Hand-over after the visit to the packing hall

The customer staples packs by hand beside a moving line and wants that job off the operator. They need a pneumatic cylinder positioning station that carries an air stapler to each pack, presses it on, fires one staple and draws it back. We expect five stations a year, at a middle price.

**At the line**
- Staples are series 80, crown 12.8 mm, legs 10 mm, driven horizontally 550 to 600 mm above the floor. One filling must hold at least 150.
- Our right-hand end butts against the line's guard. The pack's face stands 30 mm beyond that plane.
- Between shots the nose must stand back at least 125 mm from the pack.
- Press with at least 600 N at 6 bar. Feed at 200 mm/s, adjustable downwards.
- The station must also carry a later tool of up to 5 kg.

**Supply and safety**
- Shop air only, up to 10 bar in the main. There is no electricity at that spot.
- No shot without a pack in place. A lost signal hose must not fire the tool.
- Moving parts are guarded. Opening the guard takes the air away, and shutting it must start nothing.
- Where the moving tool passes the guard, keep the 25 mm finger gap of ISO 13854.
- The operator loads staples alone: the guard stays open by itself and needs no more than 60 N at the handle.

**Space**
- 850 by 700 mm with the guard shut, not counting the reach into the line. There is 250 mm free behind, and 1,200 mm of height with the guard open.
- No more than 100 kg. The concrete floor may be drilled.
- Dry hall.

We build special machines in ones and twos. There is no money for dies or moulds, and one fitter assembles each station.

## Design

x runs along the feed towards the line, y to the rear, and z up.

## What the pack asks of the machine

The 600 N push acts about 575 mm above the floor, so it tries to tip the station away from the line at every cycle. It also twists the guide, if tool and cylinder don't share one line. These two effects settle the layout. The 5 kg tool weighs only 49 N and matters far less.

## Decisions

**1. A 40 mm bore and 150 mm of stroke.** At 6 bar a 32 mm bore gives 0.6 × π/4 × 32² = 482 N, which is too little. A 40 mm bore gives 754 N out and, with its 16 mm rod, 633 N back. A 50 mm bore would use 56% more air for force that nobody needs. The stand-back takes 125 mm of stroke, and 150 mm leaves some over for setting up. I buy an ISO 15552 cylinder with air cushions. Meter-out throttles on both ports set the speed.

**2. A profile rail carries the tool.** A tool hung on the piston rod could turn with it. One flanged size 25 ball block on a 300 mm rail holds it upright.

**3. The cylinder lies beside the rail.** In line at the same height, its front cap would run into the rail and its underside would sink 6 mm into the tooling bar. I put it 66 mm behind the rail and accept the twist. The nose is 74 mm in front of the cylinder's axis and 45 mm above it, so the block takes 754 × 0.074 = 56 N·m and 754 × 0.045 = 34 N·m. Over an assumed 40 mm between loaded balls that is 1.4 and 0.85 kN, against a rating of 26.5 kN.

**4. The rod floats in the carriage.** A rigid coupling would make rail and cylinder fight over alignment. The cylinder swings up and down on a rear pin. At the front, two flanged bushes sit loosely in a 20.5 × 16.5 mm slot in the carriage's lug, so the rod has 2.25 mm of freedom to each side and 0.5 mm of end play.

**5. One bar holds guide and cylinder in register.** The rail lies against a 3 mm milled shoulder on a 650 × 60 × 15 mm bar. Only this bar and the cylinder's pivot plate need accurate milling; the welded table does not. The cylinder's pivot plate is screwed to it and located by two 6 mm dowels, 43 mm apart. The thrust acts 78 mm to their side: 754 × 78 / 43 = 1,370 N on each, plus 377 N directly, or about 50 MPa in shear.

**6. A stiff carriage plate.** The rod pushes 17.5 mm below the middle of the 5 mm stainless plate. Over the lug's 42 mm joint that bends it to 754 × 17.5 / (42 × 5² / 6) = 75 MPa. A 3 mm plate would reach about 197 MPa, next to yield. The lug's weld takes the 75 MPa at every cycle, so its fatigue life has to be worked out from the customer's daily count of packs.

**7. One column, bolted down.** A four-legged frame has more cuts, welds and feet to level. One 160 × 160 × 6 mm tube does the job at about 2 MPa, so strength is plentiful. Tipping is the real question: 754 N × 0.576 m = 434 N·m, while 91 kg on a 440 mm plate holds only 893 × 0.22 = 196 N·m. It would tip if it stood free. Four M10 floor anchors take the rest.

**8. A folded table.** The 6 mm top has 55 mm skirts at front and rear, which raise its second moment from about 8,300 to 490,000 mm⁴. Top and front rim run on under the guard to its open right end: if they stopped 104 mm short, where a top centred on the column would end, a hand could reach the nose from below. M10 bosses beneath the top take the pedestal bolts. Slots in both column flanges let the fitter shift the table towards the front or rear.

**9. A bought stapler with a long magazine.** One 94 mm strip holds about 99 staples, so two are needed: 2 × 94 / 0.95 = about 198. The magazine lies across the feed, and this sets the guard's depth.

**10. Air does the thinking.** There is no current for solenoids.
- Air passes the guard valve, a service unit set to 6 bar, and a manifold. Opening the guard dumps everything downstream.
- The stop valve holds itself by the manifold's pressure and drops out when that is lost. Shutting the guard therefore starts nothing until the knob is pulled. A soft start then fills the system slowly.
- An arriving pack trips the start valve. A timer turns this into a pulse for the 5/2 main valve, whose spring sends the carriage home afterwards.
- The fire valve takes its air from the feed line and is tripped by the pack, so a shot needs both. The stapler fires on signal pressure, so a lost hose fires nothing.
- The fire valve slides 13 mm in a slotted upright to suit the pack's shape. A 1 mm plate under its bolt heads, the tube keeper, stops its lower elbow and tube from swinging out towards the guard.

**11. A guard hinged at the rear.** Strips are loaded from above, so the whole guard lifts by 80 degrees. A welded frame would need fixtures and brackets. Slot profile, 30 × 30 mm, holds 4 mm polycarbonate, hinges and handle with bought fittings. A 250 N gas spring holds it open.

## How each family is made

- **Pedestal and table:** S235, plasma or laser cut, sawn, folded or turned, then MIG welded and painted; the floor plate stays separate. The bosses are tapped after welding; the tap stops inside them.
- **Tooling bar and pivot plate:** milled from flat bar, reamed, and painted with their seats masked.
- **Carriage:** stainless 304; plate and lug laser cut, upright milled, all TIG welded.
- **Float bushes:** turned from free-cutting steel.
- **Manifold, valve mount and stapler brackets:** milled aluminium. At five a year a casting wouldn't repay its pattern.
- **Guard:** sawn profile, with M8 threads in the core of the bars and the middle post; routed panes.
- **Small steel fittings** (hinge pads, stud plate, strut foot, magazine cover, tube keeper): S235, laser cut or milled, blackened.
- **Bought:** cylinder and mounts, guide, stapler, valves, timer, service unit, fittings, hinges and gas spring.

## Order of assembly

1. Weld the pedestal, table and carriage, and paint the first two; bolt the pedestal to the floor plate and the table to the pedestal.
2. Dowel and screw the pivot plate to the bar, and screw the bar to its pads.
3. Fit rail, block and pivot bracket, then the cylinder with its first nut and bush.
4. Slide the carriage's lug over the rod, screw the carriage down, and add the second bush and nut.
5. Fit fire valve with tube keeper, stapler, manifold, valves and service unit.
6. Build the guard round its panes, hang it, and add the gas spring.
7. Run the tubes. Two coiled tubes give slack for the stroke, and a cable tie on the stapler's grip takes the pull off the fire valve.
8. Test for leaks; set pressure, throttles, cushions, timer, fire valve and delay valve.

Two screws free the stapler's front plate to clear a jam.

## Verdict on the brief

- **Staple height:** met, 576 mm.
- **Filling:** met, about 198.
- **Reach:** met. The nose gets 37 mm past the guard's end, 7 mm more than needed.
- **Stand-back:** met, 143 mm from the pack.
- **Push:** 754 N by area at 6 bar, to be tested, but missed at the moment of the shot. The pack is met inside the end cushion, so the force builds as the cushion bleeds, and the shot must not come first. Nothing holds it back yet, as the landing itself trips the fire valve: an adjustable delay valve must go into the signal tube, set by trial at the slowest feed, as the throttle slows the bleeding too, and the timer's pulse grows to match. The valve's range of delay and its place on the carriage have to be worked out.
- **Speed of 200 mm/s:** to be tested with the throttles.
- **5 kg tool:** met. At full stroke the nose is 181 mm beyond the bar's last pad: 49 × 0.181 = 8.9 N·m, or about 4 MPa in the 60 × 15 mm bar, and little for the guide.
- **Air only; main up to 10 bar:** air only is met. The stapler is good for 8 bar and sits behind the regulator, but a regulator that sticks open lets 10 bar through. So a safety valve set to 7 bar sits in the manifold's rear G1/4 port, where a plug would keep the 10 bar in. Whether it passes enough air has to be worked out from the flow data of safety valve, guard valve and regulator; until then the 10 bar main is missed.
- **No pack, no shot; lost hose; guard logic:** met by the circuit, to be proved on the first station. But only a spring shuts the guard valve when the guard opens; if the valve sticks, the air stays on. The risk assessment has to settle whether a second valve, forced over by the opening guard, must be added.
- **Moving parts guarded:** met only once the line's guard closes the right end, round the nose and magazine that come through it. The table shuts the underside as far as that end.
- **Finger gap:** not yet shown. It is drawn at 25 mm where the magazine's tail passes the rear post, which leaves nothing for tolerances. Thicker hinge pads must set the guard back by the sum of these, still to be worked out. At the front post, a soft tube that left the fire valve at a slant would pass at only about 20 mm. So its elbow points straight back along the feed, and the tube keeper holds both in. The post stands 44 mm from the valve's axis; half the valve, the keeper and the bolt heads leave 44 − 8 − 1 − 3 = 32 mm, less the distance by which the guard is set back. The tube is to be tried over the whole stroke.
- **Guard stays open:** met, by the gas spring and by its own weight, which then lies behind the hinges.
- **Handle:** estimated at 16 N to lift. Pulling it shut takes (250 × 0.078 + 82 × 0.07) / 0.56 = 45 N. To be tested.
- **Floor space:** met, 766 × about 605 mm, hanging supply plug included.
- **Guard open:** met, about 1,040 mm high and 165 mm further back.
- **Mass:** estimated at 91 kg; to be weighed.
- **Price:** not costed; bought parts and shop hours have to be priced before release.
- **Dry hall:** met with paint, zinc and blackened steel; the bare rail is greased.
- **One fitter:** met with a hoist, as the welded pedestal, the heaviest piece, weighs about 26.5 kg.

**Trade-offs I accept**
- The gas spring carries the guard only down to 14 degrees; below that it sinks shut, damped.
- The carriage has no brake, so it is free once the air is dumped.
- The guard's right end is open. The line's guard must close it. This one I can't accept by myself: the customer has still to confirm it.
- The start valve comes loose on its tubes, and the installer bolts it to the line.

I haven't yet drawn the delay valve in the model below. It holds up the release, and so do the open sum for the safety valve, the guard valve, the finger gap, the lug's weld, the price and the right end.

design.py (build123d, millimetres) builds the pieces and their assembly, and ends with product, the parts list, where each made piece names the folder of its shop programs. Its other words: bodies: what moves as one, the first standing still; joins: how the copies of a body hold; joints: a tree, each at 0 in the pose drawn; after: joints that move first; holds_by: the pair that keeps a setting, or hand, or load; stops: copies that meet at the end of a range; loops: pins that close a linkage; followers: pushed along until they touch; springs: their two ends; cables: drawn only; order: each copy with the way it comes from, and how far; show: about six seconds of the product at work; comes_out: pulls right out; in_place: wound, tied or threaded where it sits; yearly: how many are made in a year; spec: the ratings, loads, sizes and flows of such a product; turn: leaves its place by turning; aside: pushed off its place meanwhile; drives: what moves each axis; tools: tool points with their payload. Part 1 of 4:

FILE: design.py
"""Pneumatic positioning station: an air cylinder feeds an air stapler along a profile rail, under a hinged guard."""

import math
from collections import namedtuple
from functools import cache

from build123d import *


RIGHT, LEFT, REAR, FRONT, UP, DOWN = (1, 0, 0), (-1, 0, 0), (0, 1, 0), (0, -1, 0), (0, 0, 1), (0, 0, -1)
BOTH = (-1, 1)
CUT = Mode.SUBTRACT

# ---------------------------------------------------------------- standards
G18, G14 = 9.73, 13.16  # ISO 228 ports G1/8 and G1/4
PITCH = {3: 0.5, 4: 0.7, 5: 0.8, 6: 1, 8: 1.25, 10: 1.5, 12: 1.25, G18: 0.907, G14: 1.337}  # M12 has the fine pitch
CORE = {3: 2.5, 4: 3.3, 5: 4.2, 6: 5, 8: 6.8, 10: 8.5, G18: 8.8, G14: 11.8}
CLEAR = {3: 3.4, 4: 4.5, 5: 5.5, 6: 6.6, 8: 9, 10: 11, 12: 13}
CAP_HEAD = {3: (5.5, 2.5), 4: (7, 3), 5: (8.5, 4), 6: (10, 5), 8: (13, 6)}  # across, key
BUTTON_HEAD = {3: (5.7, 2), 4: (7.6, 2.5), 5: (9.5, 3), 6: (10.5, 4), 8: (14, 5)}
SUNK_KEY = {3: 2, 4: 2.5, 5: 3}
SUNK_HEAD = 2.24  # ISO 10642, times the thread
HEX_HEAD = {4: (7, 2.8), 6: (10, 4), 10: (16, 6.4), 12: (18, 7.5)}  # flats, height
PORT = {G18: (6, 13, 14), G14: (8, 17, 16)}  # a fitting's thread length, flats, and height of an elbow's outlet
ELBOW_REACH, LONG_NECK, GRIP_NECK, STRAIGHT_REACH, TEE_REACH, THROTTLE_REACH, THROTTLE_RISE = 22, 17, 7, 19, 34, 30, 11
DRILL_POINT = 118
LEAD_IN, LEAD_ANGLE = 0.4, 30  # where an O-ring enters a bore

# ---------------------------------------------------------------- pedestal
TOP = 490  # the table's top over the floor; later heights count from it
FLOOR_L, FLOOR_W, FLOOR_T = 440, 400, 15
ANCHOR_X, ANCHOR_Y, ANCHOR_D = 203, 187, 12  # four M10 floor anchors take the thrust on the work
FLANGE_L, FLANGE_W, FLANGE_T, VENT_D = 205, 300, 15, 10
BOLT_X, BOLT_Y, SLOT_L, SLOT_W = 88, 115, 42, 12
BOLTS = [(a * BOLT_X, b * BOLT_Y) for a in BOTH for b in BOTH]
WASHER_T, SMALL_WASHER_T = 2.5, 1.6
COLUMN, COLUMN_WALL, COLUMN_R = 160, 6, 12
RIB_L, RIB_H, RIB_T, RIB_X = 62, 100, 5, 50
BOSS_D, BOSS_H, BOSS_THREAD = 28, 20, 15  # the table top shuts the bore, so drill and tap stop inside the boss

# ---------------------------------------------------------------- table
TABLE_L, TABLE_FRONT, TABLE_REAR, TABLE_T, TABLE_SKIRT = 580, -225, 235, 6, 55
TABLE_RIGHT = 394  # TABLE_L is centred on the column, but the top runs on to the guard's open end and shuts it from below
WINDOW = (-245, -143, -187, -29)
TUBE_HOLE_D = 28
RIM_T, RIM_SKIRT, RIM_LEFT, RIM_FRONT, RIM_RIGHT, RIM_REAR = 5, 35, -350, -275, TABLE_RIGHT, 237
MITRE = [(-TABLE_L / 2 - 2 * RIM_T, TABLE_FRONT - 2 * RIM_T), (RIM_LEFT + 1.5, RIM_FRONT + 1.5)]
FRONT_MITRE = [(x, y - TABLE_FRONT) for x, y in MITRE + [(RIM_LEFT + 5, RIM_FRONT)]]
SIDE_MITRE = [(x + TABLE_L / 2, y) for x, y in MITRE + [(RIM_LEFT, RIM_FRONT + 5)]]
NOTCH_X, NOTCH_L, NOTCH_Y = -77, 50, -256
HEAD_Z = TOP - TABLE_T - BOSS_H - FLANGE_T
COLUMN_Z = FLOOR_T + FLANGE_T
COLUMN_H = HEAD_Z - COLUMN_Z

# ---------------------------------------------------------------- tooling bar and guide
PAD_XS, PAD_L, PAD_T, PAD_SCREW_Y = (-265, -122, 250), 36, 5, 16
BAR_L, BAR_W, BAR_T, BAR_X, BAR_Y = 650, 60, 15, 42, -164
BAR_TOP = PAD_T + BAR_T
SETTING_XS, SETTING_YS = (-219, -189, -159), (-178, -146)  # the pivot plate is screwed to the first two pairs; the third stays empty
DOWELS, DOWEL_D, DOWEL_L, DOWEL_IN = [(-229, -162), (-186, -162)], 6, 16, 8  # they take the thrust's moment and give the pivot plate its only place
SHOULDER_H = 3  # the rail's reference edge, behind it
PIVOT_PLATE_W, PIVOT_PLATE_T, PIVOT_PLATE_FRONT, PIVOT_PLATE_REAR = 60, 15, -101, 42
RAIL_L, RAIL_W, RAIL_H, RAIL_WAIST, RAIL_PITCH, RAIL_SINK, RAIL_X, RAIL_Y = 300, 23, 22, 16.6, 60, 9, 217, -150
RAIL_SCREWS = [k * RAIL_PITCH for k in range(-2, 3)]
BLOCK_X, BLOCK_H, BLOCK_GAP, BLOCK_L, BLOCK_ALL, BLOCK_W, BLOCK_BODY, BLOCK_FLANGE = 166, 36, 5.5, 58, 84, 70, 47, 14
BLOCK_SCREWS = [(a * 22.5, b * 28.5) for a in BOTH for b in BOTH]  # size 25 flanged block, ISO 12090
NIPPLE_Z, COVER_SCREW_Y = 29.5, 16

# ---------------------------------------------------------------- cylinder, ISO 15552, bore 40, bought with its mounts
AIR_BAR = 6
BORE, STROKE, BARREL_D = 40, 150, 45
AXIS_Y, AXIS_H, PIN_X = -84, 41, -195
CAP_W, CAP_L, SPIGOT_L, COLLAR_D, NOSE_L, TAIL_L = 54, 28, 6, 35, 23, 4
TIE = 19
TIES = [(a * TIE, b * TIE) for a in BOTH for b in BOTH]
NUT_NOTCH, NUT_SEAT, TIE_GRIP = 12, 16, 7
PORT_X, PORT_BOSS_D, PORT_BOSS_H = 13, 21, 2
NEEDLE_X, NEEDLE_BORE, BLEED_R, CHAMBER_D, CHAMBER_L = 11, 8, 15.6, 22, 27  # cushion passages
NEEDLE_LIP, NEEDLE_SINK = 0.8, 2.3  # a rolled lip ends the needle's opening with its O-ring still 3 deep in the bore
BARREL_GROOVE, CUSHION_GROOVE, CLIP_GROOVE = (36.7, -4.3, -1.7), (26, -4, 0), (25.2, 47, 48.3)  # diameter, from, to
BUSH_X, BUSH_L, GLAND_D, GLAND_X, SHIM_T = 23, 15, 24, 40.7, 1
CLEVIS_REACH, CLEVIS_T, CLEVIS_GAP, CLEVIS_W, EAR_R, PIN_D = 25, 9, 28, 52, 13, 12  # ISO 15552 MP2
FOOT_X, FOOT_L, FOOT_T, EYE_R, WEB_T = -13, 36, 10, 12, 14  # ISO 15552 AB7 pivot bracket
FOOT_SCREWS = [(a * 11, b * 20.5) for a in BOTH for b in BOTH]
FOOT_DROP = AXIS_H - PAD_T
HALF_L, SLEEVE_L, SLEEVE_D, STUB_L = 18.5, 16, 20, 10  # piston
ROD_D, ROD_SPIGOT, ROD_OUT, ROD_THREAD, ROD_FLATS, FLATS_L = 15.95, 12, 30, 32, 13, 6.5  # ordered with its thread 8 longer than the standard's, for the coupling
BARREL_L = STROKE + 2 * HALF_L + 2 * SPIGOT_L
BARREL_X = PIN_X + CLEVIS_REACH + CAP_L
ROD_START = SPIGOT_L - SLEEVE_L - STUB_L
ROD_SHOULDER = STUB_L + 2 * SLEEVE_L + 2 * HALF_L
ROD_NECK = BARREL_L + CAP_L + ROD_OUT - ROD_START
TIE_L = BARREL_L + 2 * (CAP_L - NUT_SEAT + TIE_GRIP)

# ---------------------------------------------------------------- carriage, from the middle of the ball block
CARRIAGE_H, CARRIAGE_T = BAR_TOP + BLOCK_H, 5
CARRIAGE_FRONT, LUG_X, LUG_T = -38, -40, 10
CARRIAGE_OUTLINE = [(-44, CARRIAGE_FRONT, 5), (104, CARRIAGE_FRONT, 2), (104, 0, 5), (86, 18, 5), (86, 140, 5), (30, 140, 5), (-14, 78, 5), (LUG_X + LUG_T, 78), (LUG_X + LUG_T, 36), (-44, 36, 2)]
LUG_OUTLINE = [(-30, 20), (-30, 0, 5), (-14, -18, 5), (20, -18, 12), (20, 20, 4)]
# Floating coupling: two flanged bushes, nutted tail to tail on the rod, take the lug loosely between them. The rod is free by 2 to each side and by 1 degree
FLOAT_D, FLOAT_FLANGE_D, FLOAT_FLANGE_T, FLOAT_PLAY, FLOAT_SIDE = 16, 26, 2.5, 0.5, 2
UPRIGHT_X, UPRIGHT_L, UPRIGHT_H, UPRIGHT_T = 76, 52, 27, 8
TRIP_SLOT_W, NUT_WAY_W, NUT_WAY_DEPTH = 4.4, 7.3, 4  # the fire valve's bolts slide in a slot, their nuts in a way behind it

# ---------------------------------------------------------------- stapler, a bought remote-fire tool; from the driver's axis at the head's joint
GUN_X, GUN_Y, GUN_RISE = 157, -158, 25
GASKET_T, GASKET_FREE, BLEND = 0.5, 0.6, 3
HEAD_SECTION, BARREL_SECTION = (-22, 25, 21.5, 6), (-19, 19, 19, 10)  # from, to, half height, bevel
GRIP_SECTION, BUTT_SECTION = (6, 44, 16, 6), (3, 47, 18, 6)
HOUSING_L, GRIP_L, HEAD_CAP_L, GRIP_CAP_L = 79, 136, 19.5, 23.5
BODY_ROWS = [(0, HEAD_SECTION), (19, HEAD_SECTION), (28, BARREL_SECTION), (71, BARREL_SECTION), (HOUSING_L, (-17.5, 17.5, 17.5, 9))]
GRIP_ROWS = [(5, GRIP_SECTION), (116, GRIP_SECTION), (121, BUTT_SECTION), (GRIP_L, BUTT_SECTION)]
HEAD_CAP_ROWS = [(-HEAD_CAP_L, (-21, 24, 20.5, 5.5)), (2 - HEAD_CAP_L, HEAD_SECTION), (0, HEAD_SECTION)]
GRIP_CAP_ROWS = [(0, BUTT_SECTION), (GRIP_CAP_L - 2, BUTT_SECTION), (GRIP_CAP_L, (4, 46, 17, 5.5))]
WEB_END, WEB_REAR, WEB_HALF = 86, 33, 11
WEB_OUTLINE = [(36, 10), (WEB_END, 10), (WEB_END, 25.5, 1), (72, 30), (54, WEB_REAR, 1), (54, 46, 5), (36, 46)]
NAME_PANEL, HEAD_RIB = (7, 18, -13, 15), (5, 21, 17, 26)
CHEEK_END, CHEEK_REAR, CHEEK_GAP = 95, 19, 14
TAB_END, TAB_Y, TAB_TOP = 63, 129, 10
TAB_OUTLINE = [(40, TAB_Y - 7), (TAB_END, TAB_Y - 7, 6), (TAB_END, GRIP_L, 6), (40, GRIP_L)]
WEB_SCREWS = [(53, 26.3), (68.5, 26.3), (48.5, 40.5)]
TAB_SCREWS = [(56, TAB_Y), (76, TAB_Y)]
HEAD_SCREWS = [(a * 15, b * 14.5) for a in BOTH for b in BOTH]
GRIP_SCREWS = [(12.5, 9), (38.5, -9)]
STORE_X, STORE_D, INLET_X, SIGNAL_X, SIGNAL_Y = 26, 22, 31, 77, 20  # air store and signal passage
SIGNAL_TUBE_X, SIGNAL_TUBE_L, SIGNAL_TUBE_D, SIGNAL_TUBE_WALL = 1, 43, 5, 0.8
# Trigger valve: at rest its hollow spool leads the store's air behind the head valve; 3 bar at the signal port moves its waist to the vent, which fires
TRIGGER_X, TRIGGER_D, TRIGGER_WAIST_X, TRIGGER_TRAVEL, TRIGGER_PORT_D, FEED_PASSAGE_Z = 53, 5, 62, 4, 2, 5
TRIGGER_FIT = 0.01  # the spool seals by its fit: it is ground to suit the reamed bore, and greased
PILOT_X, PILOT_D, PILOT_L, PLUG_X = 75, 8, 3, 81
TRIGGER_SEAT, VENT_X = SIGNAL_TUBE_X + SIGNAL_TUBE_L, TRIGGER_WAIST_X - TRIGGER_TRAVEL
GUN_BORE, GUN_BORE_L, LINER_X, LINER_BORE, DRIVE, LIFT = 32, 75, 16, 22, 36, 3
VALVE_BORE, VALVE_BORE_L, RETURN_D, PAD_SQUEEZE, STEM_MOUTH = 33, 38.2, 24.4, 0.3, 10  # the liner's O-rings pass the air store in the wider bore
FOOT_BORE, FOOT_BORE_L = 29, 5.2  # the bore steps down round the liner's foot, which leaves a wall to the trigger's pilot bore
SEAT_T, STEM_D, STEM_FLOOR, SPRING_FLOOR, PAD_RUBBER, VALVE_DISC = 1.5, 12, -17, -5, 2, 7
HAMMER_L, BLADE_ROOT, BLADE_PIN_X, BLADE_PIN_D, BLADE_PIN_L, BLADE_SEAL_T = 11, 5, 3, 2.5, 18, 1
BLADE_L, BLADE_W, BLADE_T, CHANNEL_W, CHANNEL_T = 67.5, 12.7, 0.8, 13.1, 1  # series 80 staples
BLADE_VENT_D, BLADE_VENT_X = 4, GUN_BORE_L - BLADE_SEAL_T / 2 - LINER_X - BLADE_ROOT  # with the piston home, this hole bridges the blade seal and lets the return air out
NOSE_BACK, NOSE_HALF, NOSE_STEP, NOSE_TIP, TIP_HALF, FRONT_PLATE_T, CLAMP_T, CLAMP_SINK = 4.6, 15, 110, 124, 10, 2, 8, 3.2
NOSE_ROWS, NOSE_SCREW_Z, RAIL_SCREW_X = (87, 101), 11, 105
NOSE_LIP_T, NOSE_LIP_H = 2, 2.5  # the front plate stands in this lip: the clamp's two screws, both over the valve upright, free it to clear a jam
CLAMP_Y = -CHANNEL_T / 2 - FRONT_PLATE_T
CROWN, LEG, WIRE, WIRE_W, STAPLE_X, STRIP_L, STRIPS = 12.8, 10, 0.65, 0.95, 89.7, 94, 2
CORE_X, CORE_W, SPINE_X, SPINE_T, SPINE_W, CORE_END, MAGAZINE_END = 90.4, 11.2, 106, 7, 20, 335, 348  # the magazine stands square to the driver
FLUTE, FLUTE_DEPTH, SPINE_NOTCH = (SPINE_X + 1.8, SPINE_X + SPINE_T - 1.8), 1.5, (288, 326)
# To load, the pusher is drawn back until the gate drops before its peg; the strips go onto the core behind the cover's end; lifting the gate lets the pusher go.
COVER_X, COVER_T, COVER_W, COVER_END = 86.4, 3, 10, TAB_Y + 10
COVER_SCREWS = [TAB_Y + 5 * a for a in BOTH]
LEDGE_X, LEDGE_W, SPINE_MIDDLE = STAPLE_X + LEG + 0.5, 13.6, SPINE_X + SPINE_T / 2
SPINE_SCREWS, SPINE_SINK = [TAB_Y + 4.5 * a for a in BOTH], 4.5
GATE_L, GATE_W, GATE_T, GATE_Z, GATE_LIFT = 31, 8, 3, 4, 20
PUSHER_X, PUSHER_Y, PUSHER_L, PUSHER_T, PUSHER_W, PUSHER_H = STAPLE_X - 0.1, CHANNEL_T / 2 + STRIPS * STRIP_L, 130, 0.6, 13, 9.5
PUSHER_LUG_Y, PUSHER_LUG_L = NOSE_BACK - CHANNEL_T / 2 - 0.1, 10  # after the last staple the lug meets the nose plate, with the pusher 0.1 short of the blade's channel
FEED_SPRING_X, SPRING_BORE, LUG_SLOT_W, END_PLUG_L = 95.7, 8.6, 2.4, 10  # lug and spring are shut in the core's bore
SLIDE_Y, SLIDE_W, SLIDE_TOP, THUMB_TOP, PEG_D, PEG_H = 54, 13, 9.7, 20, 6, 3
LATCHED, PULL = 48, 50
CABLE_TIE_Y, CABLE_TIE_SLOPE, TIED_TUBE_D = 50, 33, 6  # the tie holds the end of the fire valve's spiral against the grip
TIED_TUBE_X = GRIP_SECTION[0] - TIED_TUBE_D / 2

# ---------------------------------------------------------------- valves
MANIFOLD_X, MANIFOLD_Y, MANIFOLD_L, MANIFOLD_W, MANIFOLD_H, MANIFOLD_PITCH, MANIFOLD_SCREW_X = -115, 76, 112, 40, 24, 38, 14
MAIN_X, MAIN_Y, MAIN_W, MAIN_H, MAIN_FROM, MAIN_TO, MAIN_CAP, SPOOL_D, SHIFT = 118, 54, 52, 30, -50, 44, 10, 12, 11
MAIN_SCREWS = [(-29, -19.5), (33, -19.5)]
SPOOL_LANDS = (-31, -16.5, 5.5, 27.5, 41.5)
TIMER_X, TIMER_Y, HAT_L, HAT_H, HAT_SCREW_X = 3, 157, 68, 7.5, 26.5
TIMER_PORTS = [(19, 8, 44), (19, 2, 16), (19, -13, 14)]
ROLLER_L, ROLLER_W, ROLLER_H, ROLLER_PORTS = 55, 16, 35, (21, 31, 40)
ROLLER_SCREWS, ROLLER_PIVOT, ROLLER_AT = [(22, 9.5), (41, 9.5)], (67, 0, 14), (74, 0, -22)
# The fire valve is drawn at the front of its slot, where it serves a dog that lies 11 behind the work's face. For flat work it is set back
# by FLAT_WORK: its head is then 6 behind the nose, and the nose lands with the lever at 9.5 of its 12 degrees, just past the switching point.
FIRE_X, SET_BACK, FLAT_WORK, TRIP, LANDED = 49, 13, 11, 12, 9.5
KEEPER, KEEPER_T = (0, 47, -36, 16), 1  # hangs in front of the fire valve's lower elbow and tube, and keeps them off the guard's front post
START_AT, START_TURN = (-2, -143.02, 85.6), (-101, -19, 53)  # delivered loose on test tubes; the installer bolts it to the line where the work arrives, and cuts its two tubes to reach
SWITCH_L, SWITCH_W, SWITCH_LOW, SWITCH_PORT_H, SWITCH_PIVOT, SWITCH_ROLLER = 46, 17, -40, -24, (-14, 0, -4), (16, 0, 5)
SWITCH_SCREW_X, SWITCH_SCREW_H, SWITCH_TOP, SWITCH_SEAM, MOUNT_W, MOUNT_SCREW_X, MOUNT_Y = 12, -35, -12, -16, 20, 17, -247
# Service unit under the left rim, three modules of 40 along y: filter regulator, stop valve, soft start
MODULE, SERVICE_H, HANGER_T, HANGER_SCREW_Y, HANGER_SCREW_H, KNOB_PULL = 40, -105, 3, 22, -23, 5

# ---------------------------------------------------------------- guard, as it lies shut
OPEN = 80
PROFILE, GROOVE_W, LIP, CORNER_VOID, ACCESS_D = 30, 8.2, 2.2, (11.5, 3.6), 7  # 30 x 30, slot 8
FINGER_GAP = 25  # ISO 13854, where the magazine's tail passes the rear post
GUARD_L, GUARD_W, GUARD_H = 760, 515, 170  # its open right end stands against the guard of the line
GUARD_REAR = GUN_Y + MAGAZINE_END + FINGER_GAP + PROFILE
GUARD_X, GUARD_Y, GUARD_LOW = 14, GUARD_REAR - GUARD_W / 2, 5
LONG_L, SIDE_L, SHORT_L = GUARD_L - 2 * PROFILE, GUARD_W - 2 * PROFILE, GUARD_H - 2 * PROFILE
BAY_L = (SIDE_L - PROFILE) / 2
POST_X, POST_Y, TIER = (GUARD_L - PROFILE) / 2, (GUARD_W - PROFILE) / 2, (GUARD_H - PROFILE) / 2
PANE_T, PANE_IN = 4, 5
HINGE_XS, HINGE_OUT, HINGE_H, HINGE_L, LEAF_T, LEAF_FROM, LEAF_TO, HINGE_SCREW_X = (-165, 175), 10, -12, 40, 8, 9, 41, 10
FIXED_SCREW_H, GUARD_SCREW_H = -28, GUARD_LOW + PROFILE / 2 - HINGE_H  # from the hinge's pin
HINGE_PAD_T = GUARD_REAR - TABLE_REAR
BUFFER_XS, HANDLE_PITCH = (-300, 246), 120
# The gas spring has an arm of 41 shut and 78 open: it carries the guard down to 14 degrees, and leaves 16 N of its weight at the handle when shut.
STRUT_X, STRUT_Y, STRUT_H, STRUT_BODY, STRUT_NECK, STRUT_GUIDE = -310, 171, 11, 140, 16, 18
STRUT_FULL, STRUT_STROKE, BALL_D, BALL_RISE = 285, 110, 8, 9
STUD_REACH, STUD_PLATE_T, STUD_PLATE_SCREWS = 55, 6, (0, -50)  # the upper stud stands behind the middle post
STRUT_SCREWS, STRUT_BASE_T, EAR_T = [(a * 8, b * 12) for a in BOTH for b in BOTH], 3, 4

# ---------------------------------------------------------------- turned pieces: (diameter, place) outside; grooves (diameter, from, to)
Turned = namedtuple("Turned", "outside bore grooves", defaults=(0, ()))


def drum(d, length, edge=0.5):
    return [(d - 2 * edge, 0), (d, edge), (d, length - edge), (d - 2 * edge, length)]


PIN_L, ROD_L, LINER_L = CLEVIS_W + 7, ROD_NECK + ROD_THREAD, GUN_BORE_L - LINER_X
VALVE_X = STEM_FLOOR + PAD_RUBBER - PAD_SQUEEZE + LIFT
VALVE_L = LINER_X - SEAT_T - VALVE_X
TABLE_BOSS = Turned(drum(BOSS_D, BOSS_H), CORE[10])
PIVOT_PIN = Turned(drum(PIN_D - 0.04, PIN_L), 0, [(11.5, 2.2, 3.3), (11.5, PIN_L - 3.3, PIN_L - 2.2)])
TIE_ROD = Turned(drum(6, TIE_L, 0.7))
SLEEVE_NUT = Turned(drum(10, NUT_SEAT - 0.5, 0.4), 6)
PISTON_ROD = Turned(
    [(8, 0), (10, 1), (10, STUB_L + 3.5), (ROD_SPIGOT - 1, STUB_L + 3.5), (ROD_SPIGOT - 0.03, STUB_L + 4.5), (ROD_SPIGOT - 0.03, ROD_SHOULDER), (ROD_D, ROD_SHOULDER), (ROD_D, ROD_NECK - 2), (14.5, ROD_NECK), (12, ROD_NECK), (12, ROD_L - 1), (10, ROD_L)],
    0, [(7.8, STUB_L + 0.5, STUB_L + 3.5), (10.1, ROD_NECK, ROD_NECK + 2.5)])
PISTON_HALF = Turned([(27, 0), (27.9, 0.5), (27.9, 2.6), (35.9, 2.6), (35.9, 5.1), (39.4, 5.1), (39.4, HALF_L - 1), (38.2, HALF_L)], ROD_SPIGOT, [(32, 10, 15)])
PISTON_RECESS = (14.4, 1)
CUSHION_SLEEVE = Turned([(SLEEVE_D, 0), (SLEEVE_D, SLEEVE_L - 3), (SLEEVE_D - 2, SLEEVE_L)], ROD_SPIGOT)
CUSHION_SCREW = Turned([(NEEDLE_BORE - 0.1, 0), (NEEDLE_BORE - 0.1, 3.9), (4, 3.9), (4, 7.7), (2.6, 8.2), (2.6, 8.9), (1, 10.9)], 0, [(6.3, 1.8, 3.2)])
FLOAT_TAIL = (LUG_T + FLOAT_PLAY) / 2
FLOAT_BUSH = Turned([(FLOAT_FLANGE_D - 1, -FLOAT_FLANGE_T), (FLOAT_FLANGE_D, 0.5 - FLOAT_FLANGE_T), (FLOAT_FLANGE_D, -0.5), (FLOAT_FLANGE_D - 1, 0), (FLOAT_D, 0), (FLOAT_D, FLOAT_TAIL - 0.3), (FLOAT_D - 0.6, FLOAT_TAIL)], 12.2)
LINER = Turned(  # grooves: two O-rings, the check ring, its rib, the return chamber
    [(27.4, 0), (28, 0.3), (28, 23.3), (GUN_BORE - 0.08, 23.3), (GUN_BORE - 0.08, LINER_L - FOOT_BORE_L), (FOOT_BORE - 0.08, LINER_L - FOOT_BORE_L), (FOOT_BORE - 0.08, LINER_L - 0.4), (FOOT_BORE - 0.8, LINER_L)],
    LINER_BORE, [(28.6, 24.7, 27.3), (25.6, LINER_L - 3.9, LINER_L - 1.3), (RETURN_D, 28.6, 31), (RETURN_D + 2, 30, 33), (RETURN_D, 32, LINER_L - FOOT_BORE_L)])
DRIVER_PISTON = Turned(drum(LINER_BORE - 0.1, HAMMER_L), 0, [(LINER_BORE - 3.5, 1.6, 4.2)])
TRIGGER_SPOOL = Turned(
    [(TRIGGER_D - TRIGGER_FIT, TRIGGER_X), (TRIGGER_D - TRIGGER_FIT, PILOT_X), (PILOT_D - 0.04, PILOT_X), (PILOT_D - 0.04, PILOT_X + PILOT_L), (3, PILOT_X + PILOT_L), (3, PLUG_X)],
    0, [(TRIGGER_D - 1.4, TRIGGER_WAIST_X - TRIGGER_PORT_D / 2, TRIGGER_WAIST_X + TRIGGER_PORT_D / 2)])
HEAD_VALVE = Turned(
    [(STEM_D - 1, 0), (STEM_D - 0.1, 0.5), (STEM_D - 0.1, VALVE_L - VALVE_DISC), (24, VALVE_L - VALVE_DISC), (24, VALVE_L - VALVE_DISC + 0.5),
     (VALVE_BORE - 0.2, VALVE_L - VALVE_DISC + 0.5), (VALVE_BORE - 0.2, VALVE_L - 0.5), (VALVE_BORE - 1.2, VALVE_L)],
    7, [(STEM_D - 2.5, 3.8, 5.8), (VALVE_BORE - 3.5, VALVE_L - 4.8, VALVE_L - 2.2)])
DRIVER_SLOT_W, DRIVER_SLOT_H = 1.6, 1.2

# ---------------------------------------------------------------- holes, in each piece's own coordinates
Drilled = namedtuple("Drilled", "at way d depth core fit flat sink", defaults=(0, False, False, 0))


def tapped(at, way, d, depth, core=0):
    """A thread; the tap drill runs two pitches further, or to the depth core."""
    return Drilled(at, way, d, depth, core or depth + 2 * PITCH[d])


def tapped_through(at, way, d, wall):
    return tapped(at, way, d, wall + 2 * PITCH[d], wall + 2 * PITCH[d] + 0.2)


def clearance(at, way, d, wall, sunk=False):
    return Drilled(at, way, CLEAR[d], wall + 0.5, sink=sunk * (SUNK_HEAD * d + 0.2))


def counterbore(at, way, d, depth, fit=False):
    return Drilled(at, way, d, depth, fit=fit, flat=True)


def cap_holes(side):
    """Cushion chamber, port, tie rods, and the cushion's bleed with its needle on that side."""
    needle, inward = (NEEDLE_X, side * CAP_W / 2, 0), (0, -side, 0)
    return [
        counterbore((-SPIGOT_L, 0, 0), RIGHT, CHAMBER_D, CHAMBER_L),
        Drilled((-SPIGOT_L, side * BLEED_R, 0), RIGHT, 2.5, SPIGOT_L + NEEDLE_X),
        tapped((PORT_X, 0, CAP_W / 2), DOWN, G14, 10, 19),
        counterbore(needle, inward, NEEDLE_BORE - 2, NEEDLE_LIP),
        counterbore((NEEDLE_X, side * (CAP_W / 2 - NEEDLE_LIP), 0), inward, NEEDLE_BORE, 7.2 - NEEDLE_LIP),
        tapped((NEEDLE_X, side * (CAP_W / 2 - 7.2), 0), inward, 4, 3.8, 5),
        Drilled(needle, inward, 2, 17),
        *[clearance((CAP_L - NUT_NOTCH, y, z), LEFT, 6, CAP_L - NUT_NOTCH) for y, z in TIES],
        *[counterbore((CAP_L - NUT_NOTCH, y, z), LEFT, 10.6, NUT_SEAT - NUT_NOTCH) for y, z in TIES],
    ]


FLOOR_PLATE_HOLES = [Drilled((a * ANCHOR_X, b * ANCHOR_Y, FLOOR_T), DOWN, ANCHOR_D, FLOOR_T + 1) for a in BOTH for b in BOTH] + [tapped_through((x, y, FLOOR_T), DOWN, 10, FLOOR_T) for x, y in BOLTS]
COLUMN_FLANGE_HOLES = [Drilled((0, 0, FLANGE_T), DOWN, VENT_D, FLANGE_T + 0.5)]
TABLE_BOSS_THREAD = tapped((0, 0, 0), UP, 10, BOSS_THREAD, BOSS_THREAD + PITCH[10])
TABLE_TOP_HOLES = [
    *[tapped_through((MANIFOLD_X - MANIFOLD_SCREW_X, MANIFOLD_Y + b * MANIFOLD_PITCH / 2, 0), DOWN, 6, TABLE_T) for b in BOTH],
    *[tapped_through((MAIN_X + x, MAIN_Y + y, 0), DOWN, 4, TABLE_T) for x, y in MAIN_SCREWS],
    *[tapped_through((TIMER_X + a * HAT_SCREW_X, TIMER_Y, 0), DOWN, 5, TABLE_T) for a in BOTH],
    *[tapped_through((x + a * HINGE_SCREW_X, TABLE_REAR, HINGE_H + FIXED_SCREW_H), FRONT, 6, TABLE_T) for x in HINGE_XS for a in BOTH],
]
FRONT_RIM_HOLES = [clearance((NOTCH_X + a * MOUNT_SCREW_X, MOUNT_Y - TABLE_FRONT, 0), DOWN, 5, RIM_T, sunk=True) for a in BOTH]
SIDE_RIM_HOLES = [
    *[tapped_through((STRUT_X + x + TABLE_L / 2, STRUT_Y + y, 0), DOWN, 5, RIM_T) for x, y in STRUT_SCREWS],
    *[tapped_through((0, b * HANGER_SCREW_Y, HANGER_SCREW_H), LEFT, 5, RIM_T) for b in BOTH],
]
TOOLING_BAR_HOLES = [
    *[tapped_through((RAIL_X + x - BAR_X, RAIL_Y - BAR_Y, BAR_T), DOWN, 6, BAR_T) for x in RAIL_SCREWS],
    *[tapped_through((x - BAR_X, y - BAR_Y, BAR_T), DOWN, 6, BAR_T) for x in SETTING_XS for y in SETTING_YS],
    *[tapped((x - BAR_X, b * PAD_SCREW_Y, 0), UP, 6, 10) for x in PAD_XS for b in BOTH],
    *[Drilled((x - BAR_X, y - BAR_Y, 0), UP, DOWEL_D, DOWEL_IN + 1, fit=True) for x, y in DOWELS],
]
PIVOT_PLATE_HOLES = [
    *[tapped_through((x, y, 0), DOWN, 6, PIVOT_PLATE_T) for x, y in FOOT_SCREWS],
    *[clearance((x - PIN_X - FOOT_X, y - AXIS_Y, 0), DOWN, 6, PIVOT_PLATE_T) for x in SETTING_XS[:2] for y in SETTING_YS],
    *[Drilled((x - PIN_X - FOOT_X, y - AXIS_Y, 0), DOWN, DOWEL_D, DOWEL_L - DOWEL_IN + 1, fit=True) for x, y in DOWELS],
]
PIVOT_BRACKET_HOLES = [Drilled((0, CLEVIS_GAP / 2 - 0.15, 0), FRONT, PIN_D + 2, CLEVIS_GAP + 1, fit=True)] + [clearance((FOOT_X + x, y, -FOOT_DROP), UP, 6, FOOT_T) for x, y in FOOT_SCREWS]
CLEVIS_HOLES = [
    Drilled((-CLEVIS_REACH, CLEVIS_W / 2, 0), FRONT, PIN_D, CLEVIS_W + 1, fit=True),
    counterbore((0, 0, 0), LEFT, COLLAR_D, TAIL_L + 0.5, fit=True),
    *[clearance((0, y, z), LEFT, 6, CLEVIS_T) for y, z in TIES],
]
REAR_CAP_HOLES = cap_holes(-1)
FRONT_CAP_HOLES = cap_holes(1) + [
    Drilled((CAP_L + NOSE_L, 0, 0), LEFT, 16.5, CAP_L + NOSE_L + SPIGOT_L - CHAMBER_L + 1),
    counterbore((CAP_L + NOSE_L, 0, 0), LEFT, 18, CAP_L + NOSE_L - BUSH_X, fit=True),
    counterbore((CAP_L + NOSE_L, 0, 0), LEFT, GLAND_D, CAP_L + NOSE_L - GLAND_X, fit=True),
]
CARRIAGE_PLATE_HOLES = [tapped_through((GUN_X - BLOCK_X + x, GUN_Y - RAIL_Y + y, CARRIAGE_T), DOWN, d, CARRIAGE_T) for d, screws in ((4, WEB_SCREWS), (5, TAB_SCREWS)) for x, y in screws]
STAPLER_HOUSING_HOLES = [
    counterbore((0, 0, 0), RIGHT, FOOT_BORE, GUN_BORE_L, fit=True),
    counterbore((0, 0, 0), RIGHT, GUN_BORE, GUN_BORE_L - FOOT_BORE_L, fit=True),
    counterbore((0, 0, 0), RIGHT, VALVE_BORE, VALVE_BORE_L, fit=True),
    Drilled((STORE_X, GRIP_L, 0), FRONT, STORE_D, GRIP_L - 10),
    counterbore((0, SIGNAL_Y, 0), RIGHT, SIGNAL_TUBE_D + 0.1, TRIGGER_SEAT),
    counterbore((0, SIGNAL_Y, 0), RIGHT, TRIGGER_D, WEB_END, fit=True),
    counterbore((WEB_END, SIGNAL_Y, 0), LEFT, PILOT_D, WEB_END - PILOT_X + TRIGGER_TRAVEL),
    Drilled((SIGNAL_X, WEB_REAR, 0), FRONT, G18, 6.5, 7.5, flat=True),
    counterbore((PLUG_X - 1.5, WEB_REAR, 0), FRONT, TRIGGER_PORT_D, WEB_REAR - SIGNAL_Y),  # signal
    counterbore((VENT_X, WEB_REAR, 0), FRONT, TRIGGER_PORT_D, WEB_REAR - SIGNAL_Y),  # vent
    counterbore((STORE_X, SIGNAL_Y, FEED_PASSAGE_Z), RIGHT, 2.5, TRIGGER_WAIST_X + 1.5 - STORE_X),  # from the store
    counterbore((TRIGGER_WAIST_X, SIGNAL_Y, FEED_PASSAGE_Z), DOWN, TRIGGER_PORT_D, FEED_PASSAGE_Z),
    counterbore((PILOT_X - TRIGGER_TRAVEL + 1, SIGNAL_Y - 0.5, 0), DOWN, 1.5, WEB_HALF),  # breather of the pilot piston
    *[tapped((0, y, z), RIGHT, 4, 11.5) for y, z in HEAD_SCREWS],
    *[tapped((x, GRIP_L, z), FRONT, 4, 12) for x, z in GRIP_SCREWS],
    *[tapped((NOSE_ROWS[0], NOSE_BACK, a * NOSE_SCREW_Z), REAR, 3, 9.2) for a in BOTH],
    *[clearance((x, y, WEB_HALF), DOWN, 4, 2 * WEB_HALF) for x, y in WEB_SCREWS],
    clearance((*TAB_SCREWS[0], TAB_TOP), DOWN, 5, TAB_TOP),
]
HEAD_CAP_SPIGOT = LINER_X - SEAT_T - VALVE_DISC - LIFT + GASKET_T
HEAD_CAP_HOLES = [
    counterbore((HEAD_CAP_SPIGOT, 0, 0), LEFT, STEM_D, HEAD_CAP_SPIGOT - GASKET_T - STEM_FLOOR, fit=True),
    counterbore((HEAD_CAP_SPIGOT, 0, 0), LEFT, 20, HEAD_CAP_SPIGOT - GASKET_T - SPRING_FLOOR),
    *[Drilled((VALVE_X + GASKET_T - LIFT / 2, 3.9 * k, -HEAD_SECTION[2]), UP, 3, 19.5) for k in (-1, 0, 1)],  # exhaust
    *[clearance((0, y, z), LEFT, 4, HEAD_CAP_L) for y, z in HEAD_SCREWS],
]
GRIP_CAP_SINK = 4.5
GRIP_CAP_HOLES = [
    tapped((INLET_X, GRIP_CAP_L, 0), FRONT, G18, 8, GRIP_CAP_L + 0.5),
    *[clearance((x, GRIP_CAP_L, z), FRONT, 4, GRIP_CAP_L) for x, z in GRIP_SCREWS],
    *[counterbore((x, GRIP_CAP_L, z), FRONT, 7.6, GRIP_CAP_SINK) for x, z in GRIP_SCREWS],
]
LINER_HOLES = [Drilled((-way[0] * 13, -way[1] * 13, z), way, d, 3) for way in (RIGHT, LEFT, REAR, FRONT) for d, z in ((1, 29.8), (3, 50.5))]  # fill the return chamber; let it push back
DRIVER_PISTON_HOLES = [Drilled((LINER_BORE / 2, 0, BLADE_ROOT + BLADE_PIN_X), LEFT, BLADE_PIN_D, LINER_BORE)]
NOSE_FIXINGS = [(x, -CHANNEL_T / 2, -NOSE_SCREW_Z) for x in (NOSE_ROWS[0], RAIL_SCREW_X)]  # to housing and magazine, beside the channel
NOSE_PLATE_HOLES = [
    clearance((NOSE_ROWS[0], -CHANNEL_T / 2, NOSE_SCREW_Z), REAR, 3, 5),
    tapped((NOSE_ROWS[1], -CHANNEL_T / 2, NOSE_SCREW_Z), REAR, 3, NOSE_BACK + CHANNEL_T / 2),
    *[clearance(at, REAR, 3, 5, sunk=True) for at in NOSE_FIXINGS],
]
NOSE_CLAMP_HOLES = [hole for x in NOSE_ROWS for hole in (clearance((x, -CLAMP_T, NOSE_SCREW_Z), REAR, 3, CLAMP_T), counterbore((x, -CLAMP_T, NOSE_SCREW_Z), REAR, 6, CLAMP_SINK))]
END_SCREW_AT = (SPINE_X + SPINE_T, CORE_END - END_PLUG_L / 2, 0)
MAGAZINE_RAIL_HOLES = [
    tapped((RAIL_SCREW_X, NOSE_BACK, -NOSE_SCREW_Z), REAR, 3, 8),
    tapped((SPINE_MIDDLE, MAGAZINE_END, GATE_Z), FRONT, 4, 8, 19),
    clearance(END_SCREW_AT, LEFT, 3, END_SCREW_AT[0] - FEED_SPRING_X),
    counterbore((SPINE_MIDDLE, MAGAZINE_END - 4, SPINE_W / 2), DOWN, 3, 3),
    *[tapped((SPINE_MIDDLE, y, -SPINE_W / 2), UP, 4, 11) for y in SPINE_SCREWS],
]
END_BLOCK_HOLES = [tapped((SPRING_BORE / 2, 0, END_PLUG_L / 2), LEFT, 3, SPRING_BORE)]
MAGAZINE_BRACKET_HOLES = [
    clearance((*TAB_SCREWS[0], 0), DOWN, 5, GUN_RISE),
    clearance((*TAB_SCREWS[1], TAB_TOP), DOWN, 5, GUN_RISE + TAB_TOP),
    *[clearance((SPINE_MIDDLE, y, -GUN_RISE), UP, 4, GUN_RISE - SPINE_W / 2) for y in SPINE_SCREWS],
    *[counterbore((SPINE_MIDDLE, y, -GUN_RISE), UP, 7.5, SPINE_SINK) for y in SPINE_SCREWS],
    *[tapped((COVER_X, y, 0), LEFT, 3, 6.5) for y in COVER_SCREWS],
]
SADDLE_HOLES = [clearance((x, y, -WEB_HALF), DOWN, 4, GUN_RISE - WEB_HALF) for x, y in WEB_SCREWS]
MANIFOLD_HOLES = [
    *[tapped((0, b * MANIFOLD_L / 2, 0), (0, -b, 0), G14, 11, MANIFOLD_L / 2 + 1) for b in BOTH],
    *[tapped((a * MANIFOLD_W / 2, k * MANIFOLD_PITCH, 0), (-a, 0, 0), G18, 8, MANIFOLD_W / 2 - 2) for a in BOTH for k in (-1, 0, 1)],
    *[clearance((a * MANIFOLD_SCREW_X, b * MANIFOLD_PITCH / 2, MANIFOLD_H / 2), DOWN, 6, MANIFOLD_H) for a in BOTH for b in BOTH],
]
VALVE_MOUNT_HOLES = [tapped((a * MOUNT_SCREW_X, 0, -RIM_T), DOWN, 5, 13) for a in BOTH] + [tapped((a * SWITCH_SCREW_X, -MOUNT_W / 2, SWITCH_SCREW_H), REAR, 4, 10) for a in BOTH]
STRUT_FOOT_HOLES = [clearance((x, y, STRUT_BASE_T), DOWN, 5, STRUT_BASE_T) for x, y in STRUT_SCREWS] + [clearance((-BALL_RISE - EAR_T, 0, STRUT_H), RIGHT, 6, EAR_T)]
STUD_PLATE_HOLES = [tapped_through((STUD_REACH, 0, STUD_PLATE_T), DOWN, 6, STUD_PLATE_T)] + [clearance((0, y, STUD_PLATE_T), DOWN, 6, STUD_PLATE_T) for y in STUD_PLATE_SCREWS]
HINGE_PAD_HOLES = [clearance((a * HINGE_SCREW_X, FIXED_SCREW_H, HINGE_PAD_T), DOWN, 6, HINGE_PAD_T) for a in BOTH]


def end_threads(length):
    return [tapped((0, 0, a * length / 2), (0, 0, -a), 8, 21) for a in BOTH]


def access(way, z):
    """A hole across a guard bar, for the key of the core screw in the far slot."""
    return Drilled((-way[0] * 6, -way[1] * 6, z), way, ACCESS_D, 12.5)


LONG_BAR_HOLES = end_threads(LONG_L)
SIDE_BAR_HOLES = end_threads(SIDE_L) + [access(REAR, 0)]
MIDDLE_POST_HOLES = end_threads(SHORT_L)
RIGHT_POST_HOLES = [access(RIGHT, -TIER), access(RIGHT, TIER), access(REAR, TIER)]
LEFT_POST_HOLES = RIGHT_POST_HOLES + [access(REAR, -TIER)]
PROFILE_FACE = [(5, 15, 0), (5, 14.5, 0), (GROOVE_W / 2, 14.5, 0), (GROOVE_W / 2, 15 - LIP, 0), (8.25, 15 - LIP, 0), (8.25, 9.8, 0), (4.45, 6, 0)]
PROFILE_SIDE = [(15, 15, 2), *PROFILE_FACE, *[(-x, y, r) for x, y, r in PROFILE_FACE[::-1]]]
PROFILE_OUTLINE = [(x * c - y * s, x * s + y * c, r) for c, s in ((1, 0), (0, 1), (-1, 0), (0, -1)) for x, y, r in PROFILE_SIDE]


# ================================================================ features
def aim(at, way=UP, toward=None):
    """A place whose z points along way and whose x points along toward."""
    return Location(Plane(at, toward or (REAR if abs(way[0]) > 0.9 else RIGHT), way))


def block(x0, x1, y0, y1, z0, z1, mode=Mode.ADD):
    with Locations(((x0 + x1) / 2, (y0 + y1) / 2, (z0 + z1) / 2)):
        Box(abs(x1 - x0), abs(y1 - y0), abs(z1 - z0), mode=mode)


def boss(at, way, d, length, mode=Mode.ADD):
    with Locations(Plane(at, z_dir=way)):
        Cylinder(d / 2, length, align=(Align.CENTER, Align.CENTER, Align.MIN), mode=mode)


def outline(corners):
    """A sketch through corners (x, y) or (x, y, radius)."""
    with BuildSketch() as sketch:
        with BuildLine():
            Polyline(*[c[:2] for c in corners], close=True)
        make_face()
        for x, y, radius in (c for c in corners if len(c) > 2 and c[2]):
            fillet(sketch.vertices().sort_by_distance((x, y, 0))[0], radius)
    return sketch.sketch


def oblong(x0, x1, y0, y1, radius=0):
    return [(x0, y0, radius), (x1, y0, radius), (x1, y1, radius), (x0, y1, radius)]


def prism(corners, axis, start, end, mode=Mode.ADD):
    """An outline in (y, z), (x, z) or (x, y), extruded along "x", "y" or "z"."""
    plane, way = {"x": (Plane.YZ.offset(start), RIGHT), "y": (Plane.XZ.offset(-start), REAR), "z": (Plane.XY.offset(start), UP)}[axis]
    extrude(plane * outline(corners), amount=end - start, dir=way, mode=mode)


def hexagon(flats, z0, z1, mode=Mode.ADD):
    with BuildSketch(Plane.XY.offset(z0)) as sketch:
        RegularPolygon(flats / 2, 6, major_radius=False)
    extrude(sketch.sketch, amount=z1 - z0, mode=mode)


def spin(profile, bore=0, mode=Mode.ADD):
    """A body of revolution about z through (diameter, place)."""
    corners = [(bore / 2, profile[0][1]), *[(d / 2, z) for d, z in profile], (bore / 2, profile[-1][1])]
    revolve(Plane.XZ * outline(corners), Axis.Z, mode=mode)


def band(at, way, inner, outer, length, mode=Mode.ADD):
    with BuildSketch(Plane(at, z_dir=way)) as sketch:
        Circle(outer / 2)
        Circle(inner / 2, mode=CUT)
    extrude(sketch.sketch, amount=length, mode=mode)


def turn(shape):
    spin(shape.outside, shape.bore)
    for d, z0, z1 in shape.grooves:
        band((0, 0, z0), UP, d, 2 * BORE, z1 - z0, CUT)


def drill(holes):
    for hole in holes:
        small, deep = (CORE[hole.d], hole.core) if hole.core else (hole.d, hole.depth)
        corners = [(0, 0), (hole.sink / 2, 0), (hole.d / 2, (hole.sink - hole.d) / 2)] if hole.sink else [(0, 0), (hole.d / 2, 0)]
        corners += [(hole.d / 2, hole.depth)] + [(small / 2, hole.depth), (small / 2, deep)] * bool(hole.core)
        corners += [(0, deep + (0 if hole.flat else small / 2 / math.tan(math.radians(DRILL_POINT / 2))))]
        revolve(aim(hole.at, hole.way) * Rot(90, 0, 0) * outline(corners), Axis(hole.at, hole.way), mode=CUT)


def lead_in(x, way, d):
    """The cone at the mouth of a bore about the x axis."""
    with Locations(Plane((x, 0, 0), z_dir=way)):
        Cone(d / 2 + LEAD_IN, d / 2 - LEAD_IN, 2 * LEAD_IN / math.tan(math.radians(LEAD_ANGLE)), align=(Align.CENTER, Align.CENTER, Align.MIN), mode=CUT)


def facets(start, end, half, bevel, grow=0):
    """The stapler's eight-sided section with blended corners."""
    start, end, half, bevel = start - grow, end + grow, half + grow, bevel + grow * (2 - math.sqrt(2))
    upper = [(end, half - bevel), (end - bevel, half), (start + bevel, half), (start, half - bevel)]
    return [(a, b, BLEND + grow) for a, b in upper + [(a, -b) for a, b in upper[::-1]]]


def faceted(rows, axis):
    loft([(Plane.YZ.offset(at) if axis == "x" else Plane.XZ.offset(-at)) * outline(facets(*section)).face() for at, section in rows], ruled=True)


def angle_section(width):
    """A rim's section: its top reaches out by width, its skirt hangs at 0."""
    return [(-width, 0), (0, 0, 2 * RIM_T), (0, -RIM_SKIRT), (-RIM_T, -RIM_SKIRT), (-RIM_T, -RIM_T, RIM_T), (-width, -RIM_T)]


# ================================================================ pedestal and table
def make_floor_plate():
    with BuildPart() as plate:
        prism(oblong(-FLOOR_L / 2, FLOOR_L / 2, -FLOOR_W / 2, FLOOR_W / 2, 3), "z", 0, FLOOR_T)
        drill(FLOOR_PLATE_HOLES)
    return plate.part


def make_column_flange():
    with BuildPart() as flange:
        with BuildSketch():
            RectangleRounded(FLANGE_L, FLANGE_W, 3)
            with Locations(*BOLTS):
                SlotOverall(SLOT_L, SLOT_W, rotation=90, mode=CUT)
        extrude(amount=FLANGE_T)
        drill(COLUMN_FLANGE_HOLES)
    return flange.part


def make_column():
    with BuildPart() as column:
        with BuildSketch():
            RectangleRounded(COLUMN, COLUMN, COLUMN_R)
            RectangleRounded(COLUMN - 2 * COLUMN_WALL, COLUMN - 2 * COLUMN_WALL, COLUMN_R - COLUMN_WALL, mode=CUT)
        extrude(amount=COLUMN_H)
    return column.part


def make_rib():
    with BuildPart() as rib:
        prism([(0, -8), (8, 0), (RIB_L, 0), (RIB_L, -12), (12, -RIB_H), (0, -RIB_H)], "z", 0, RIB_T)
    return rib.part


def make_table_boss():
    with BuildPart() as piece:
        turn(TABLE_BOSS)
        drill([TABLE_BOSS_THREAD])
    return piece.part


def make_table_top():
    front, rear = ([(out, 0, 2 * TABLE_T), (out, -TABLE_SKIRT), (inner, -TABLE_SKIRT), (inner, -TABLE_T, TABLE_T)] for out, inner in ((TABLE_FRONT, TABLE_FRONT + TABLE_T), (TABLE_REAR, TABLE_REAR - TABLE_T)))
    with BuildPart() as table:
        prism(front + rear[::-1], "x", -TABLE_L / 2, TABLE_RIGHT)
        prism(oblong(*WINDOW, 3), "z", -TABLE_T, 0, CUT)
        boss((MANIFOLD_X, MANIFOLD_Y - MANIFOLD_L / 2 - PORT[G14][2], 0), DOWN, TUBE_HOLE_D, TABLE_T, CUT)
        with Locations(*[(x, BAR_Y + b * PAD_SCREW_Y) for x in PAD_XS for b in BOTH]):
            Hole(4, TABLE_T)
        drill(TABLE_TOP_HOLES)
    return table.part


def make_front_rim():
    width, mitre = TABLE_FRONT - RIM_FRONT, -TABLE_L / 2 - 2 * RIM_T
    with BuildPart() as rim:
        prism(angle_section(width), "x", mitre, RIM_RIGHT)
        prism(FRONT_MITRE + [(mitre, -width)], "z", -RIM_T, 0)
        fillet(rim.edges().filter_by(Axis.Z).sort_by_distance((RIM_RIGHT, -width, 0))[0], 4)
        prism(oblong(NOTCH_X - NOTCH_L / 2, NOTCH_X + NOTCH_L / 2, -width - 5, NOTCH_Y - TABLE_FRONT, 2), "z", -RIM_T, 0, CUT)
        drill(FRONT_RIM_HOLES)
    return rim.part


def make_side_rim():
    width = -RIM_LEFT - TABLE_L / 2
    with BuildPart() as rim:
        prism(angle_section(width), "y", TABLE_FRONT, RIM_REAR)
        prism(SIDE_MITRE + [(-width, TABLE_FRONT), (-2 * RIM_T, TABLE_FRONT)], "z", -RIM_T, 0)
        fillet(rim.edges().filter_by(Axis.Z).sort_by_distance((-width, RIM_REAR, 0))[0], 4)
        drill(SIDE_RIM_HOLES)
    return rim.part


def make_bar_pad():
    with BuildPart() as pad:
        with BuildSketch():
            RectangleRounded(PAD_L, BAR_W, 3)
            with GridLocations(0, 2 * PAD_SCREW_Y, 1, 2):
                Circle(4, mode=CUT)
        extrude(amount=PAD_T)
    return pad.part


def make_tooling_bar():
    with BuildPart() as bar:
        block(-BAR_L / 2, BAR_L / 2, -BAR_W / 2, BAR_W / 2, 0, BAR_T)
        block(BAR_L / 2 - RAIL_L, BAR_L / 2, RAIL_Y + RAIL_W / 2 - BAR_Y, BAR_W / 2, BAR_T, BAR_T + SHOULDER_H)
        drill(TOOLING_BAR_HOLES)
    return bar.part

def make_pivot_plate():
    with BuildPart() as plate:
        prism(oblong(-PIVOT_PLATE_W / 2, PIVOT_PLATE_W / 2, PIVOT_PLATE_FRONT, PIVOT_PLATE_REAR, 2), "z", -PIVOT_PLATE_T, 0)
        drill(PIVOT_PLATE_HOLES)
    return plate.part


# ================================================================ cylinder
def make_pivot_bracket():
    sole, heel, toe = FOOT_T - FOOT_DROP, FOOT_X - FOOT_L / 2, FOOT_X + FOOT_L / 2
    with BuildPart() as bracket:
        block(heel, toe, -CAP_W / 2, CAP_W / 2, -FOOT_DROP, sole)
        with BuildSketch(Plane.XZ) as web:
            Polygon((heel, sole), (toe, sole), (toe, 0), (-9, 3), align=None)
            Circle(EYE_R)
            fillet(web.vertices().filter_by(lambda corner: sole < corner.Y and corner.X < EYE_R - 1), 7.5)
        extrude(amount=WEB_T / 2, both=True)
        boss((0, 0.15 - CLEVIS_GAP / 2, 0), REAR, 2 * EYE_R, CLEVIS_GAP - 0.3)
        drill(PIVOT_BRACKET_HOLES)
    return bracket.part


def make_pivot_pin():
    with BuildPart() as pin:
        turn(PIVOT_PIN)
    return pin.part


def make_clevis():
    with BuildPart() as clevis:
        prism(oblong(-CAP_W / 2, CAP_W / 2, -CAP_W / 2, CAP_W / 2, 5), "x", -CLEVIS_T, 0)
        for side in BOTH:
            block(-CLEVIS_REACH, -CLEVIS_T, side * CLEVIS_GAP / 2, side * CLEVIS_W / 2, -EAR_R, EAR_R)
            boss((-CLEVIS_REACH, side * CLEVIS_GAP / 2, 0), (0, side, 0), 2 * EAR_R, (CLEVIS_W - CLEVIS_GAP) / 2)
        drill(CLEVIS_HOLES)
    return clevis.part


def cylinder_cap(collar):
    """What both caps share; the barrel seats at x = 0."""
    prism(oblong(-CAP_W / 2, CAP_W / 2, -CAP_W / 2, CAP_W / 2, 5), "x", 0, CAP_L)
    for y, z in TIES:
        y, z = y + math.copysign(4, y), z + math.copysign(4, z)
        prism(oblong(y - 10, y + 10, z - 10, z + 10, 6), "x", CAP_L - NUT_NOTCH, CAP_L, CUT)
    block(0, CAP_L, -12, 12, CAP_W / 2 - PORT_BOSS_H, CAP_W / 2, CUT)
    boss((PORT_X, 0, CAP_W / 2), DOWN, PORT_BOSS_D, PORT_BOSS_H)
    boss((CAP_L, 0, 0), RIGHT, COLLAR_D - 0.1, collar)
    boss((0, 0, 0), LEFT, BORE - 0.1, SPIGOT_L)
    band((BARREL_GROOVE[1], 0, 0), RIGHT, BARREL_GROOVE[0], BORE, BARREL_GROOVE[2] - BARREL_GROOVE[1], CUT)
    boss((CUSHION_GROOVE[1], 0, 0), RIGHT, CUSHION_GROOVE[0], CUSHION_GROOVE[2] - CUSHION_GROOVE[1], CUT)


def make_rear_cap():
    with BuildPart() as cap:
        cylinder_cap(TAIL_L)
        chamfer([cap.faces().sort_by(Axis.X)[end].edge() for end in (0, -1)], 0.5)
        drill(REAR_CAP_HOLES)
    return cap.part


def make_front_cap():
    with BuildPart() as cap:
        cylinder_cap(NOSE_L)
        chamfer([cap.faces().sort_by(Axis.X)[end].edge() for end in (0, -1)], 0.5)
        boss((CLIP_GROOVE[1], 0, 0), RIGHT, CLIP_GROOVE[0], CLIP_GROOVE[2] - CLIP_GROOVE[1], CUT)
        drill(FRONT_CAP_HOLES)
        lead_in(CAP_L + NOSE_L, LEFT, GLAND_D)
    return cap.part


def make_barrel():
    with BuildPart() as barrel:
        band((0, 0, 0), UP, BORE, BARREL_D, BARREL_L)
        chamfer(barrel.edges().filter_by(GeomType.CIRCLE).sort_by(SortBy.RADIUS)[:2], 0.6)
    return barrel.part


def make_tie_rod():
    with BuildPart() as rod:
        turn(TIE_ROD)
    return rod.part


def make_sleeve_nut():
    with BuildPart() as nut:
        turn(SLEEVE_NUT)
        block(-6, 6, -DRIVER_SLOT_W / 2, DRIVER_SLOT_W / 2, 0, DRIVER_SLOT_H, CUT)
    return nut.part


def make_piston_rod():
    with BuildPart() as rod:
        turn(PISTON_ROD)
        for side in BOTH:
            block(side * ROD_FLATS / 2, side * ROD_D, -ROD_D, ROD_D, ROD_NECK - FLATS_L, ROD_NECK, CUT)
    return rod.part


def make_piston_half():
    with BuildPart() as half:
        turn(PISTON_HALF)
        boss((0, 0, 0), UP, *PISTON_RECESS, CUT)
    return half.part


def make_cushion_sleeve():
    with BuildPart() as sleeve:
        turn(CUSHION_SLEEVE)
    return sleeve.part


def make_cushion_screw():
    with BuildPart() as screw:
        turn(CUSHION_SCREW)
        block(-4, 4, -DRIVER_SLOT_W / 2, DRIVER_SLOT_W / 2, 0, DRIVER_SLOT_H, CUT)
    return screw.part


# ================================================================ carriage
def make_carriage_plate():
    with BuildPart() as plate:
        prism(CARRIAGE_OUTLINE, "z", 0, CARRIAGE_T)
        with Locations(*BLOCK_SCREWS):
            Hole(CLEAR[8] / 2)
        drill(CARRIAGE_PLATE_HOLES)
    return plate.part


def make_drive_lug():
    with BuildPart() as lug:
        prism(LUG_OUTLINE, "z", 0, LUG_T)
        with BuildSketch():
            SlotOverall(FLOAT_D + FLOAT_PLAY + 2 * FLOAT_SIDE, FLOAT_D + FLOAT_PLAY)
        extrude(amount=LUG_T, mode=CUT)
    return lug.part


def make_float_bush():
    with BuildPart() as bush:
        turn(FLOAT_BUSH)
    return bush.part


def trip_slot(width, beyond, radius):
    """An outline in the upright that follows the fire valve's two bolts over their whole setting."""
    (rear, z), (front, _) = ROLLER_SCREWS
    x, y = FIRE_X - UPRIGHT_X, UPRIGHT_H - ROLLER_H / 2 + z
    return oblong(x + rear - SET_BACK - beyond, x + front + beyond, y - width / 2, y + width / 2, radius)
